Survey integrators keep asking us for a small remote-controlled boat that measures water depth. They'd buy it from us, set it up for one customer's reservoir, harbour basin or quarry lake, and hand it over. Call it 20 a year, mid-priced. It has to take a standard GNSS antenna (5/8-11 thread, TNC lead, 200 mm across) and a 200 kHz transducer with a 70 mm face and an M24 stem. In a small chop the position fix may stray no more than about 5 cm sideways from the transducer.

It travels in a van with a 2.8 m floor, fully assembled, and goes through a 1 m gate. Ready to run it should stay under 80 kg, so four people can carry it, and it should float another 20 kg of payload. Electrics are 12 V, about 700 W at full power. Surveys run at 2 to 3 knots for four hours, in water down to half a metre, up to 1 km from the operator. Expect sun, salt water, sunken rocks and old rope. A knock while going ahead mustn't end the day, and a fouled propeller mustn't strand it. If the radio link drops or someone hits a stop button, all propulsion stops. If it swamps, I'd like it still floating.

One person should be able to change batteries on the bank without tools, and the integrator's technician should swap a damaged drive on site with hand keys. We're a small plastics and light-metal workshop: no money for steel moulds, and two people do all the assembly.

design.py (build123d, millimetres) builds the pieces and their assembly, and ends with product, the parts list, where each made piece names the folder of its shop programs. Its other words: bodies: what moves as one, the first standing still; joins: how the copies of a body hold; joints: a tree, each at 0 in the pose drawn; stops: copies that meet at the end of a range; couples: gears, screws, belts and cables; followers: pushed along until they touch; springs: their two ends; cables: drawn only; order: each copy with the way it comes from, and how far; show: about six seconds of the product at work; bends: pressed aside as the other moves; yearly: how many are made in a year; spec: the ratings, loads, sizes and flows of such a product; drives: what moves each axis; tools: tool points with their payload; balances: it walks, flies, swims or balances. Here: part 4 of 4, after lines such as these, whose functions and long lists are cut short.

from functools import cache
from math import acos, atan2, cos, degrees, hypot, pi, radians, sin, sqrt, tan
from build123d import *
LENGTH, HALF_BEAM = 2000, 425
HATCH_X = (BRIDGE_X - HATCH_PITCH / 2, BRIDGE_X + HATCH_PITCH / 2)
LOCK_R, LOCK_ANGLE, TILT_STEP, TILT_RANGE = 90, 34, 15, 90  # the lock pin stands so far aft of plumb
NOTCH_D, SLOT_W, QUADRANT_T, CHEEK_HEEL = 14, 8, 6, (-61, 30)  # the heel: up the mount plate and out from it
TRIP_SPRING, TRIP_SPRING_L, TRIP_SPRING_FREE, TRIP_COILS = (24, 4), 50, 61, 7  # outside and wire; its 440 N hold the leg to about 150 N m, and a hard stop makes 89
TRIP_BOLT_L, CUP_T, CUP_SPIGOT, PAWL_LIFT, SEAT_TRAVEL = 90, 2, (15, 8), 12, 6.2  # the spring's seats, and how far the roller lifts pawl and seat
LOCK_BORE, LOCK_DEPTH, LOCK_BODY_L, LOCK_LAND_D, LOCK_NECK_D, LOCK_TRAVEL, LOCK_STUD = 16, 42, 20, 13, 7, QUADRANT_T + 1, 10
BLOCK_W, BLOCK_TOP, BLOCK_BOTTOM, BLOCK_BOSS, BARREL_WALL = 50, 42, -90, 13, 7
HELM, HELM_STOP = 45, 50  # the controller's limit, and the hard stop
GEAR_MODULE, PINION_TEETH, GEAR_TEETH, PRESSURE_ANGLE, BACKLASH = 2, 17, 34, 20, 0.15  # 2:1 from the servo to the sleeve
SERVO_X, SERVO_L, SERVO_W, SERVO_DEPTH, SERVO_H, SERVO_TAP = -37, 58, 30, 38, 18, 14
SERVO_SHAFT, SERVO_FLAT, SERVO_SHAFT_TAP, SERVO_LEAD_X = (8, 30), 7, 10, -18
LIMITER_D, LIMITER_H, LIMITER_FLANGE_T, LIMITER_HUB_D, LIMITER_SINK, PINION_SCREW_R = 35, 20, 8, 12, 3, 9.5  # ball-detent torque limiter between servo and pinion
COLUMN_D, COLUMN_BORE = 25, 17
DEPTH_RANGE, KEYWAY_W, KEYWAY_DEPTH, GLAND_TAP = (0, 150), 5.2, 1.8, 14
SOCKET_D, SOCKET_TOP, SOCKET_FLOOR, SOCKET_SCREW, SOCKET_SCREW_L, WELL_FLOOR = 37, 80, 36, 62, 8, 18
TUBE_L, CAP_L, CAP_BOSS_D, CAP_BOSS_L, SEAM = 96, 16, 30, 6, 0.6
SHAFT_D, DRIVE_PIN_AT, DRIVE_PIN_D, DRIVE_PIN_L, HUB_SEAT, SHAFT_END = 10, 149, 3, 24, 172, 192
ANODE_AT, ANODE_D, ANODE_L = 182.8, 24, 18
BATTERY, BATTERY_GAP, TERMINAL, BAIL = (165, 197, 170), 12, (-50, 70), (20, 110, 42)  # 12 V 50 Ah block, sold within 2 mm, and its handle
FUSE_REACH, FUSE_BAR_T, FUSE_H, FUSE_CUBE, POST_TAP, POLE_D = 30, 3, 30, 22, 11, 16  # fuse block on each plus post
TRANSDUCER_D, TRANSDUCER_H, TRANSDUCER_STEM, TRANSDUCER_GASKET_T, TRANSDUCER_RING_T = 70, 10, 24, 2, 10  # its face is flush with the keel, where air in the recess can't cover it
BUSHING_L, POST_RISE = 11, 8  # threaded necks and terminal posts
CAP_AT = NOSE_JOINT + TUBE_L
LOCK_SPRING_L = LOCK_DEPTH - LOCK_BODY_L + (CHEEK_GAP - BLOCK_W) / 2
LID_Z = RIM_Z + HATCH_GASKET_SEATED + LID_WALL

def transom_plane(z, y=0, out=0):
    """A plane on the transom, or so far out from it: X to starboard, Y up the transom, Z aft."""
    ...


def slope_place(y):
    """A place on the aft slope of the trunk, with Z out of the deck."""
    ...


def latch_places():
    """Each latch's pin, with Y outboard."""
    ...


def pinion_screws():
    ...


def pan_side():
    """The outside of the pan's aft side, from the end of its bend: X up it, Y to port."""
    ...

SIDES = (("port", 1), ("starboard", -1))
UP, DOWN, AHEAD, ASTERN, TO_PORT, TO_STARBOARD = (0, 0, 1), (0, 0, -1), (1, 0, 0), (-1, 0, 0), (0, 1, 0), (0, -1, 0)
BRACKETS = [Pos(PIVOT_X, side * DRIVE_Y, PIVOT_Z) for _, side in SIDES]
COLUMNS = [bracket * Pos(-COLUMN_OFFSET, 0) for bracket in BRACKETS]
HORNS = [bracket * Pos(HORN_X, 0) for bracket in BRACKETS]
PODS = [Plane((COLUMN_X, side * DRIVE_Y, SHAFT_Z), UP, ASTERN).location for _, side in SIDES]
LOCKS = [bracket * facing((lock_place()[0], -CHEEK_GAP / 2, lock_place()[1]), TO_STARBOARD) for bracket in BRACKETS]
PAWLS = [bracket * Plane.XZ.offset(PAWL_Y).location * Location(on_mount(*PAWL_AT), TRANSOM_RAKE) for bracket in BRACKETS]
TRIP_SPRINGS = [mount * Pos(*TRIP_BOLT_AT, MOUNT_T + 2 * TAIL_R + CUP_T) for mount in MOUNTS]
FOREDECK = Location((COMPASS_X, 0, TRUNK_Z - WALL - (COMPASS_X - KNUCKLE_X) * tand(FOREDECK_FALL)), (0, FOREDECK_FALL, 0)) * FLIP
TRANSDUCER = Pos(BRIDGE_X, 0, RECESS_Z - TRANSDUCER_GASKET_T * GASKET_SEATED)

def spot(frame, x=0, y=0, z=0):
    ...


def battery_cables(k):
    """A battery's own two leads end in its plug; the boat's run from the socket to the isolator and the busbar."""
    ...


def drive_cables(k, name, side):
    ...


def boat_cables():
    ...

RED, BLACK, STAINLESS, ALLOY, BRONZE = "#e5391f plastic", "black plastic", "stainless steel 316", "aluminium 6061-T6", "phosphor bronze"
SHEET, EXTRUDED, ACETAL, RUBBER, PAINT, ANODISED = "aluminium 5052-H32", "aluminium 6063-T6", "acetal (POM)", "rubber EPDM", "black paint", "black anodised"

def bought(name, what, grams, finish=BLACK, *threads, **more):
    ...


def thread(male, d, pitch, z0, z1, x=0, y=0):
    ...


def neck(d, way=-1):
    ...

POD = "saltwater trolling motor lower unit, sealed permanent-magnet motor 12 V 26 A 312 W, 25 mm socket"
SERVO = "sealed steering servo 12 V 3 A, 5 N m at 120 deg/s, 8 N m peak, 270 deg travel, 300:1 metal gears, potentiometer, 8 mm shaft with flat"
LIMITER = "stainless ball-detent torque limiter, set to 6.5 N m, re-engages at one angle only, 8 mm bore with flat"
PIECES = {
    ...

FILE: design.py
    **bought("Battery", "sealed lead-acid battery 12 V 50 Ah, M6 terminals, carrying handle", 14500, "dark grey plastic",
             *[thread(False, 6, 1, BATTERY[2] + POST_RISE, BATTERY[2] + POST_RISE - POST_TAP, TERMINAL[0], side * TERMINAL[1]) for side in (1, -1)]),
    **bought("Battery fuse", "battery terminal fuse block with 60 A fuse", 70, "red plastic"),
    **bought("Ring lug", "tinned ring lug 16 mm2 x M6", 10, "tin", material="copper"),
    **bought("Fuse boot", "insulating boot for a terminal fuse block", 14, "red rubber", material=RUBBER),
    **bought("Terminal boot", "insulating boot for an M6 post and lug", 6, "black rubber", material=RUBBER),
    **bought("Battery socket", "keyed, shrouded two-pole connector, SB50 size, 120 A with 16 mm2 contacts, fixed half", 45, "grey plastic"),
    **bought("Battery plug", "keyed, shrouded two-pole connector, SB50 size, 120 A with 16 mm2 contacts, free half", 45, "grey plastic"),
    **bought("Motor controller", "potted reversing PWM motor controller 12 V 60 A, with timed current limit and current output", 330, "aluminium"),
    **bought("Contactor", "sealed contactor 12 V 150 A, coil 4 W", 230),
    **bought("Negative busbar", "four-stud busbar 150 A", 90),
    **bought("Isolator", "surface-mounted battery isolator switch 12 V 150 A, front studs", 130, "red plastic"),
    **bought("Breaker", "surface-mounted manual-reset circuit breaker 12 V 50 A, front studs", 40),
    **bought("Fuse holder", "surface-mounted fuse holder with 10 A slow fuse, front studs", 12),
    **bought("Stop button", "latching emergency stop switch 22 mm, IP67, 12 V 3 A", 45, "red plastic", neck(22)),
    **bought("Servo", SERVO, 240), **bought("Servo output", SERVO, 15, "stainless steel", thread(False, 4, 0.7, SERVO_SHAFT[1], SERVO_SHAFT[1] - SERVO_SHAFT_TAP)),
    **bought("Torque limiter", LIMITER, 70, "stainless steel"),
    **bought("Limiter flange", LIMITER, 45, "stainless steel", *[thread(False, 3, 0.5, 0, LIMITER_FLANGE_T, *p) for p in pinion_screws()]),
    **bought("Motor pod", POD, 3500, PAINT, thread(False, 5, 0.8, COLUMN_D / 2, SOCKET_D / 2, SOCKET_SCREW)),
    **bought("Propeller shaft", POD, 38, "stainless steel", thread(True, 8, 1.25, HUB_SEAT, SHAFT_END)),
    **bought("Propeller", "moulded two-blade trolling motor propeller 225 x 85, for a 10 mm shaft with drive pin", 190, BLACK, material="PA6-GF30"),
    **bought("Anode", "zinc anode cap for an M8 propeller shaft", 40, "zinc", thread(False, 8, 1.25, 0, ANODE_L - 6), material="zinc"),
}


def names(piece, first, last=None):
    return [f"{piece}-{n}" for n in range(first, (last or first) + 1)]


def of(k, *pieces):
    """The copies that belong to outboard k; a piece is its name, or its name and how many each outboard has."""
    pairs = [(p, 1) if isinstance(p, str) else p for p in pieces]
    return [name for piece, n in pairs for name in names(piece, k * n + 1, k * n + n)]


def put(copies, way=None, travel=40, **more):
    return {"put": [copies] if isinstance(copies, str) else copies, **({"from": [round(v, 4) for v in way], "travel": travel} if way else {}), **more}


def group(name, *steps):
    return {"group": name, "steps": list(steps)}


def xyz(frame, x=0, y=0, z=0):
    return [round(v, 3) for v in spot(frame, x, y, z)]


TILT_END = round(TILT_RANGE + degrees((NOTCH_D - LOCK_LAND_D) / 2 / LOCK_R), 1)
STEERING, LATCH_SWING = [-HELM_STOP, HELM_STOP], 135
OFF_TRANSOM, OFF_SLOPE, OFF_FOREDECK, OFF_PAN = transom_plane(0).z_dir, Plane(slope_place(0)).z_dir, Plane(FOREDECK).z_dir, pan_side().z_dir
bodies, joins, joints, stops, couples, followers, springs, drives = {"hull": ["Hull-1"]}, [], [], [], [], [], [], []

for k, (name, side) in enumerate(SIDES):
    one = lambda piece, n=1, m=0: of(k, (piece, n))[m]
    block, pin, pinion, sleeve, column, rotor = (f"{name} {b}" for b in ("tilt block", "lock pin", "pinion", "sleeve", "column", "rotor"))
    carrier, pawl, seat = (f"{name} {b}" for b in ("quadrant", "trip pawl", "spring seat"))
    bodies[carrier] = of(k, "Quadrant", "Roller stud", "Roller washer", "Roller nut", "Trip roller", "Roller clip", "Pivot pin", "Pivot washer", "Pivot nut")
    bodies[pawl], bodies[seat] = [one("Trip pawl")], [one("Spring seat", 2)]
    bodies[block] = of(k, "Tilt block", "Lock spring", ("Column bush", 2), "Servo", ("Servo screw", 4), "Gear pan", "Gear guard", ("Guard screw", 2), ("Guard bolt", 2))
    bodies[pin] = of(k, "Lock pin", "Lock knob")
    bodies[pinion] = of(k, "Servo output", "Torque limiter", "Limiter flange", "Limiter screw", "Steering pinion", ("Pinion screw", 4))
    bodies[sleeve] = of(k, "Steering sleeve", "Circlip", "Steering gear", "Tiller collar", ("Collar screw", 2), "Clamp screw", "Key screw")
    bodies[column] = of(k, "Column", "Motor cable gland", "Stop washer", "Buffer ring", "Motor pod", "Socket screw")
    bodies[rotor] = of(k, "Propeller shaft", "Drive pin", "Propeller", "Propeller washer", "Propeller nut", "Anode")
    joins += [[bush, one("Tilt block"), "press"] for bush in of(k, ("Column bush", 2))]
    joins += [[dowel_pin, one("Saddle"), "press"] for dowel_pin in of(k, ("Cheek dowel", 4))]
    joins += [[one("Column"), one("Motor pod"), "glue"], [one("Buffer ring"), one("Stop washer"), "glue"], [one("Foot nut"), one("Foot plate"), "press"]]
    joins += [[one("Knee"), part, "glue"] for part in ("Hull-1", "Transom plate-1", "Deck-1", one("Foot plate"))]
    cheek, quadrant = one("Cheek", 2, 1), one("Quadrant")
    joints += [
        {"name": f"{name} kick-up", "type": "hinge", "on": "hull", "moves": carrier, "at": xyz(BRACKETS[k]), "axis": TO_PORT, "range": [0, TILT_END],
         "holds_by": of(k, "Trip pawl", "Trip roller")},
        {"name": f"{name} pawl", "type": "hinge", "on": "hull", "moves": pawl, "at": xyz(PAWLS[k]), "axis": TO_PORT, "range": [0, PAWL_LIFT]},
        {"name": f"{name} seat", "type": "slide", "on": "hull", "moves": seat, "at": xyz(TRIP_SPRINGS[k]), "axis": [round(v, 5) for v in OFF_TRANSOM], "range": [0, SEAT_TRAVEL]},
        {"name": f"{name} tilt", "type": "hinge", "on": carrier, "moves": block, "at": xyz(BRACKETS[k]), "axis": TO_PORT, "range": [0, TILT_END],
         "after": {f"{name} lock": LOCK_TRAVEL}, "holds_by": [one("Lock pin"), quadrant]},
        {"name": f"{name} lock", "type": "slide", "on": block, "moves": pin, "at": xyz(LOCKS[k]), "axis": TO_PORT, "range": [0, LOCK_TRAVEL]},
        {"name": f"{name} steering", "type": "hinge", "on": block, "moves": sleeve, "at": xyz(COLUMNS[k]), "axis": UP, "range": STEERING},
        {"name": f"{name} servo", "type": "hinge", "on": block, "moves": pinion, "at": xyz(HORNS[k], z=BLOCK_TOP + SERVO_H), "axis": UP},
        {"name": f"{name} depth", "type": "slide", "on": sleeve, "moves": column, "at": xyz(COLUMNS[k]), "axis": UP, "range": list(DEPTH_RANGE),
         "holds_by": [one("Tiller collar"), one("Column")]},
        {"name": f"{name} propeller", "type": "hinge", "on": column, "moves": rotor, "at": xyz(PODS[k], z=CAP_AT + CAP_L), "axis": AHEAD},
    ]
    stops += [{"joint": f"{name} tilt", "at": 0, "between": of(k, "Tilt block", "Saddle")}, {"joint": f"{name} tilt", "at": TILT_END, "between": [one("Lock pin"), cheek]},
              {"joint": f"{name} lock", "at": 0, "between": [one("Lock pin"), cheek]}, {"joint": f"{name} lock", "at": LOCK_TRAVEL, "between": [one("Lock knob"), quadrant]},
              {"joint": f"{name} depth", "at": DEPTH_RANGE[0], "between": of(k, "Buffer ring", "Tiller collar")},
              {"joint": f"{name} depth", "at": DEPTH_RANGE[1], "between": of(k, "Key screw", "Column")},
              {"joint": f"{name} kick-up", "at": 0, "between": [quadrant, one("Pawl stud")]}, {"joint": f"{name} kick-up", "at": TILT_END, "between": [one("Lock pin"), cheek]},
              *[{"joint": f"{name} steering", "at": end, "between": of(k, "Steering gear", "Tilt block")} for end in STEERING]]
    followers += [{"joint": f"{name} pawl", "between": of(k, "Trip pawl", "Trip roller"), "toward": -1},
                  {"joint": f"{name} seat", "between": [one("Spring seat", 2), one("Trip pawl")], "toward": -1}]
    springs.append({"copy": one("Trip spring"), "from": [seat, xyz(TRIP_SPRINGS[k])], "to": ["hull", xyz(TRIP_SPRINGS[k], z=TRIP_SPRING_L)]})
    couples.append({"follows": f"{name} servo", "drive": f"{name} steering", "ratio": -GEAR_TEETH / PINION_TEETH, "between": of(k, "Steering pinion", "Steering gear")})
    springs.append({"copy": one("Lock spring"), "from": [block, xyz(LOCKS[k], z=-LOCK_BODY_L - LOCK_SPRING_L)], "to": [pin, xyz(LOCKS[k], z=-LOCK_BODY_L)]})
    # Steering: the servo's rated 5 N m and the limiter's 6.5 N m through 2:1, less 5 % for the mesh
    drives += [{"joint": f"{name} steering", "by": of(k, "Servo", "Servo output"), "rated": 9.5, "peak": 12.4, "speed": 60},
               {"joint": f"{name} propeller", "by": of(k, "Motor pod", "Propeller shaft"), "rated": 1.5, "peak": 3, "speed": 9000}]

for k, hatch in enumerate(("aft", "forward")):
    bodies[f"{hatch} lid"] = of(k, "Hatch lid", ("Lid stiffener", 2), ("Lid rib", 3), ("Latch keeper", 2), ("Keeper screw", 2))
    for m, (name, side) in enumerate(SIDES):
        n = 2 * k + m + 1
        bodies[f"{hatch} {name} strap"] = names("Latch strap", n)
        joints.append({"name": f"{hatch} {name} latch", "type": "hinge", "on": "hull", "moves": f"{hatch} {name} strap", "at": xyz(latch_places()[n - 1]),
                       "axis": [-side, 0, 0], "range": [0, LATCH_SWING], "holds_by": [f"Latch strap-{n}", f"Latch keeper-{n}"]})
    joins += [[rib, stiffener, "weld"] for rib in of(k, ("Lid rib", 3)) for stiffener in of(k, ("Lid stiffener", 2))]  # TIG, down the sides of each rib
    joins += [[tube, f"Hatch lid-{k + 1}", "glue"] for tube in of(k, ("Lid stiffener", 2), ("Lid rib", 3))]
    joints.append({"name": f"{hatch} hatch", "type": "slide", "on": "hull", "moves": f"{hatch} lid", "at": [HATCH_X[k], 0, LID_Z], "axis": UP, "range": [0, 125],
                   "loose": True, "after": {f"{hatch} {name} latch": LATCH_SWING for name, _ in SIDES}})

# ASA, ABS and the stern's plates are bonded with gap-filling methacrylate; foam, rubber, leak probe and lid frames with polyurethane; columns with epoxy.
# The floats take a polyolefin primer first, since polyurethane alone hardly holds on polyethylene.
# Screws in tapped holes take thread-locker, and whatever pierces hull, deck, lid or box is bedded in sealant; neither is drawn
joins += [[part, "Hull-1", "glue"] for part in ["Deck-1", "Transom plate-1", "Leak probe-1", *names("Keel runner", 1, 2), *names("Floor bearer", 1, 4), *names("Side float", 1, 2)]]
joins += [[part, "Deck-1", "glue"] for part in ["Compass pad-1", *names("Foot plate", 1, 2), *names("Bow float", 1, 2), *names("Hatch gasket", 1, 2)]]
joins += [[f"Insert-{n + 1}", f"Floor bearer-{n // 4 * 2 + 2 - n % 2}", "press"] for n in range(8)]
joins += [[nut, "Battery tray-1", "press"] for nut in names("Clinch nut", 1, 2)]
joins += [[nut, "Transom plate-1", "press"] for nut in names("Transom nut", 1, 8)]
joins += [[*of(k, *pair), "press"] for k in range(2) for pair in (("Fuse boot", "Battery fuse"), ("Terminal boot", "Battery"), ("Battery plug", "Battery socket"))]


def outboard_steps(k, name):
    """Each outboard is built and tried on the bench; five bolts and two plugs put it on the boat."""
    one = lambda piece, n=1, m=0: of(k, (piece, n))[m]
    dowels, screws = of(k, ("Cheek dowel", 4)), of(k, ("Cheek screw", 6))
    return [
        group(f"{name} leg", put(of(k, "Motor pod", "Propeller shaft")), put(one("Column"), UP, 50), put(one("Socket screw"), ASTERN, 20),
              put(one("Drive pin"), TO_PORT, 60), put(one("Propeller"), ASTERN, 60), put(one("Propeller washer"), ASTERN, 25), put(one("Propeller nut"), ASTERN, 25),
              put(one("Anode"), ASTERN, 25)),
        group(f"{name} limiter", put(of(k, "Torque limiter", "Limiter flange")), put(one("Steering pinion"), DOWN, 20), put(of(k, ("Pinion screw", 4)), DOWN, 25)),
        group(f"{name} head", put(one("Tilt block")), put(one("Column bush", 2), UP), put(one("Column bush", 2, 1), DOWN), put(one("Steering sleeve"), UP, 160),
              put(one("Circlip"), DOWN, 30), put(of(k, "Servo", "Servo output"), UP, 80), put(of(k, ("Servo screw", 4)), UP, 50), put(one("Gear pan"), UP, 60),
              put(one("Steering gear"), UP), put(f"@{name} limiter", UP), put(one("Limiter screw"), UP, 20), put(one("Gear guard"), UP, 70),
              put(of(k, ("Guard screw", 2), ("Guard bolt", 2)), UP, 70), put(one("Tiller collar"), UP), put(of(k, ("Collar screw", 2)), UP, 60),
              put(one("Lock spring"), TO_STARBOARD, 50), put(one("Lock pin"), TO_STARBOARD)),
        group(f"{name} lock cheek", put(one("Cheek", 2, 1)), put(one("Pawl stud"), TO_STARBOARD), put(one("Pawl washer"), TO_PORT), put(one("Pawl nut"), TO_PORT)),
        group(f"{name} lock plate", put(one("Quadrant")), put(one("Roller stud"), TO_STARBOARD), put(one("Roller washer"), TO_PORT), put(one("Roller nut"), TO_PORT),
              put(one("Trip roller"), TO_STARBOARD), put(one("Roller clip"), ASTERN, 20)),
        group(f"{name} frame", put(one("Saddle")), put(dowels[:2], TO_PORT, 15), put(dowels[2:], TO_STARBOARD, 15), put(one("Cheek", 2), TO_PORT, 15),
              put(one("Bracket foot"), TO_STARBOARD, 15), put(screws[:3], TO_PORT, 25)),
        group(f"{name} outboard", put(f"@{name} frame"), put(f"@{name} head", TO_STARBOARD, 100), put(f"@{name} lock cheek", TO_STARBOARD), put(screws[3:], TO_STARBOARD),
              put(f"@{name} lock plate", TO_STARBOARD), put(one("Pivot pin"), TO_STARBOARD, 100), put(one("Pivot washer"), TO_PORT), put(one("Pivot nut"), TO_PORT),
              put(one("Lock knob"), TO_STARBOARD, 20), put(one("Trip pawl"), TO_STARBOARD), put(one("Pawl clip"), OFF_TRANSOM, 20),
              put(one("Mount plate"), -OFF_TRANSOM, 25), put(of(k, ("Mount screw", 2)), -OFF_TRANSOM, 25), put(one("Trip bolt"), -OFF_TRANSOM, 95),
              *[put(piece, OFF_TRANSOM, 80) for piece in (one("Spring seat", 2), one("Trip spring"), one("Spring seat", 2, 1), one("Trip nut"))],
              put(f"@{name} leg", DOWN, 220), put(one("Key screw"), ASTERN, 30), put(one("Clamp screw"), TO_STARBOARD, 30),
              put(one("Buffer ring"), UP, 20), put(one("Stop washer"), UP, 20), put(one("Motor cable gland"), UP, 30)),
        put(f"@{name} outboard", ASTERN, 220),
    ]


order = [
    put("Hull-1"), put(names("Keel runner", 1, 2), DOWN), put(names("Floor bearer", 1, 4), UP, 300), put(names("Insert", 1, 8), UP, 300),
    group("transom", put("Transom plate-1"), put(names("Transom nut", 1, 8), -OFF_TRANSOM, 10)), put("@transom", -OFF_TRANSOM),
    put(names("Knee", 1, 2), path=[[10, 0, 0], [0, 0, 300]]), put(names("Side float", 1, 2), UP, 300),
    put("Transducer gasket-1", DOWN), put("Transducer-1", DOWN, 60), put("Transducer ring-1", UP, 300), put("Transducer nut-1", UP, 300),
    put("Drain plug-1", DOWN), put(["Large locknut-1", "Leak probe-1"], UP, 300),
    group("battery pan", put("Battery tray-1"), put(names("Clinch nut", 1, 2), DOWN, 10), put(names("Hold-down rod", 1, 2), UP),
          put(names("Battery socket", 1, 2), OFF_PAN), put(names("Connector bolt", 1, 4), -OFF_PAN), put(names("Connector nut", 1, 4), OFF_PAN)),
    put("@battery pan", UP, 300), put(names("Tray screw", 5, 8), UP, 300), put("Battery mat-1", UP, 300),
    group("switchgear", put("Power tray-1"), put(names("Shelf pillar", 1, 4), UP), put(names("Pillar screw", 1, 4), DOWN, 20),
          put([*names("Motor controller", 1, 2), "Contactor-1", "Negative busbar-1", "Isolator-1", *names("Breaker", 1, 2), "Fuse holder-1"], UP, 140),
          put(names("Switchgear screw", 1, 16), UP, 140), put(names("Panel spacer", 1, 4), UP, 140)),
    put("@switchgear", UP, 300), put(names("Tray screw", 1, 4), UP, 300),
    group("mast", put("Antenna box-1"), put(["Antenna post-1", "Antenna jack-1"], UP, 20), put("Post plate-1", DOWN, 70), put(["Post nut-1", "Small locknut-5"], DOWN, 70)),
    *[group(f"foot plate {k + 1}", put(of(k, "Foot plate")), put(of(k, "Foot nut"), DOWN, 10)) for k in range(2)],
    group("deck", put("Deck-1"), put(names("Handle washer", 1, 10), UP, 100), put(names("Handle", 1, 5), UP, 100),
          put(names("Backing plate", 1, 5), DOWN), put(names("Handle screw", 1, 10), DOWN), put("@foot plate 1", DOWN, 60), put("@foot plate 2", DOWN, 60),
          put([*names("Latch anchor", 1, 4), "Control receiver-1", "Grommet-1", "Whip aerial-1", "Breather-1", "Stop button-1"], UP, 100),
          put([*names("Anchor bolt", 1, 8), *names("Receiver bolt", 1, 2)], UP, 80), put(names("Deck washer", 1, 8), DOWN, 60),
          put([*names("Anchor nut", 1, 8), *names("Receiver nut", 1, 2), *names("Small locknut", 3, 4), "Switch nut-1"], DOWN, 90),
          put([*names("Motor socket", 1, 2), *names("Servo socket", 1, 2)], OFF_SLOPE, 100), put([*names("Socket nut", 1, 2), *names("Small locknut", 1, 2)], -OFF_SLOPE, 50),
          put("Box gasket-1", UP), put("@mast", UP, 70), put(names("Box bolt", 1, 4), UP, 80), put(names("Deck washer", 9, 12), DOWN, 90), put(names("Box nut", 1, 4), DOWN, 90),
          put("Compass pad-1", OFF_FOREDECK, 60), put("Compass-1", OFF_FOREDECK, 60), put(names("Compass bolt", 1, 2), OFF_FOREDECK, 60),
          put(names("Hatch gasket", 1, 2), UP, 60), put(names("Bow float", 1, 2), DOWN, 60)),
    put("@deck", UP, 260),
    # Every stud faces up under the open aft hatch, where the power leads are landed with a straight driver; the clear panel then covers the switches' studs
    put("Switch panel-1", UP, 280), put(names("Switchgear screw", 17, 20), UP, 280),
    # The shelf's loom is long enough to be plugged in, and later lifted out, above the hatch
    group("instruments", put("Instrument shelf-1"), put("Edge trim-1", UP, 10), put(names("Board spacer", 1, 4), UP, 20), put("Control board-1", UP, 20),
          put(["GNSS receiver-1", "Echo sounder-1", "Radio modem-1"], UP), put(names("Instrument screw", 1, 10), UP)),
    put("@instruments", UP, 200), put(names("Pillar screw", 5, 8), UP, 200), put("Instrument cover-1", UP, 200), put(names("Cover screw", 1, 4), UP, 200),
    *[step for k, (name, _) in enumerate(SIDES) for step in outboard_steps(k, name)],
    put(names("Transom washer", 1, 8), OFF_TRANSOM), put(names("Transom bolt", 1, 8), OFF_TRANSOM, 60), put(names("Foot washer", 1, 2), UP), put(names("Foot bolt", 1, 2), UP, 60),
    put([*names("Motor plug", 1, 2), *names("Servo plug", 1, 2)], OFF_SLOPE, 20),
    put("GNSS antenna-1", UP, 30), put("Antenna plug-1", DOWN, 15), put("Antenna plug-2", UP, 15),
    # Fuse, leads, boots and plug go on each battery on the bench and stay on it: it is unplugged, lifted out, and charged through its plug and fuse
    *[step for k in range(2) for step in (
        group(f"battery {k + 1}", put(of(k, "Battery")), put(of(k, "Battery fuse"), UP), put(of(k, "Terminal screw"), UP), put(of(k, "Fuse boot"), UP, 50),
              put(of(k, "Ring lug"), UP), put(of(k + 2, "Terminal screw"), UP), put(of(k, "Terminal boot"), UP)), put(f"@battery {k + 1}", UP, 340))],
    put("Hold-down bar-1", UP, 160), put(names("Wing nut", 1, 2), UP, 160),
    put(names("Battery plug", 1, 2), path=[[round(v, 3) for v in pan_side().x_dir * 20], [28, 0, 0], [0, 0, 220]]),
    *[step for k in range(2) for step in (
        group(f"lid frame {k + 1}", put(of(k, ("Lid stiffener", 2))), put(of(k, ("Lid rib", 3)), DOWN, 20)),
        group(f"lid {k + 1}", put(of(k, "Hatch lid")), put(f"@lid frame {k + 1}", DOWN, 30), put(of(k, ("Latch keeper", 2)), UP, 15),
              put(of(k, ("Keeper screw", 2)), DOWN, 30)), put(f"@lid {k + 1}", UP, 40))],
    *[step for k in range(4) for step in (group(f"strap {k + 1}", put(of(k, "Latch strap")), put(of(k, "Latch spacer"), AHEAD, 20)), put(f"@strap {k + 1}", UP, 60))],
    put(names("Latch screw", 1, 4), AHEAD, 35), put(names("Latch nut", 1, 4), ASTERN, 20),
]


def both(**moves):
    return {f"{name} {joint}": value for name, _ in SIDES for joint, value in moves.items()}


product = {
    "name": "Hydrographic survey boat",
    "yearly": 20,
    "pieces": PIECES,
    "bodies": bodies,
    "joins": joins,
    "joints": joints,
    "stops": stops,
    "couples": couples,
    "followers": followers,
    "springs": springs,
    "bends": [[f"Latch strap-{n}", f"Latch keeper-{n}"] for n in range(1, 5)],
    "drives": drives,
    "tools": [{"on": "Transducer-1", "at": xyz(TRANSDUCER, z=-TRANSDUCER_H), "payload_kg": 20}],
    "balances": True,  # it swims: buoyancy alone keeps it upright, with no balancing control
    # Supply: two 12 V 50 Ah batteries in parallel, each with a 60 A fuse on its plus post and a keyed 120 A plug; 16 mm2 leads, through the 150 A isolator; 112 A at the peak.
    # Drive rail, 12 V 52 A: 150 A contactor, then a 50 A breaker and a 60 A controller for each motor, 6 mm2 leads, a deck socket, and a two-core cable down each column.
    # The breakers guard the leads. The controllers guard the motors: they allow 52 A for 3 s, then hold the rated 26 A, and report the current to the board.
    # Control rail, 12 V 7.2 A: from the isolator through a 10 A fuse and 1.5 mm2 leads to the board; it feeds the contactor's coil, GNSS receiver, sounder, modem and compass.
    # Steering rail, 12 V 6 A of these: through the board's 10 A relay, then a quick 5 A fuse for each servo (3 A), and on by its 5 A deck socket.
    # The stop loop with both coils (0.4 A) has a 1 A fuse, and the instruments a 1.5 A fuse, so that a fault in one branch leaves the others running.
    # Logic rail, 5 V 0.15 A: the board's regulator, for the microcontroller, the RS232 transceivers, the leak probe and the control receiver.
    # Each servo and each motor controller has a pulse output of the board; the servo's potentiometer is inside it. There are no brakes.
    # GNSS receiver, sounder, compass and modem each have a serial port; coaxial leads run to the antenna's jack, the transducer and the whip aerial.
    # The stop button and the board's link-loss transistor lie in series with the coils of contactor and relay: either cuts both motors and both servos.
    "cables": battery_cables(0) + battery_cables(1) + boat_cables() + [c for k, (name, side) in enumerate(SIDES) for c in drive_cables(k, name, side)],
    "order": order,
    "show": [
        {"move": both(propeller=720), "seconds": 1, "steady": True},
        {"move": both(propeller=1440, steering=HELM), "seconds": 1, "steady": True},
        {"move": both(propeller=2520, steering=-HELM), "seconds": 1.5, "steady": True},
        {"move": both(propeller=3060, steering=0), "seconds": 0.75, "steady": True},
        {"move": both(lock=LOCK_TRAVEL, depth=40), "seconds": 0.5},
        {"move": both(tilt=60), "seconds": 1},
        {"move": both(tilt=0), "seconds": 1},
        {"move": both(lock=0, depth=0), "seconds": 0.4},
    ],
    # The mass is the top of the estimate, 71 to 75 kg
    "spec": {"grams": 75000, "volts": 12, "watts": 700, "size": [None, 2 * HALF_BEAM, None],
             "loads": [{"on": "Motor pod-1", "newtons": 142, "way": AHEAD}, {"on": "Handle-5", "newtons": 370, "way": UP}]},
}
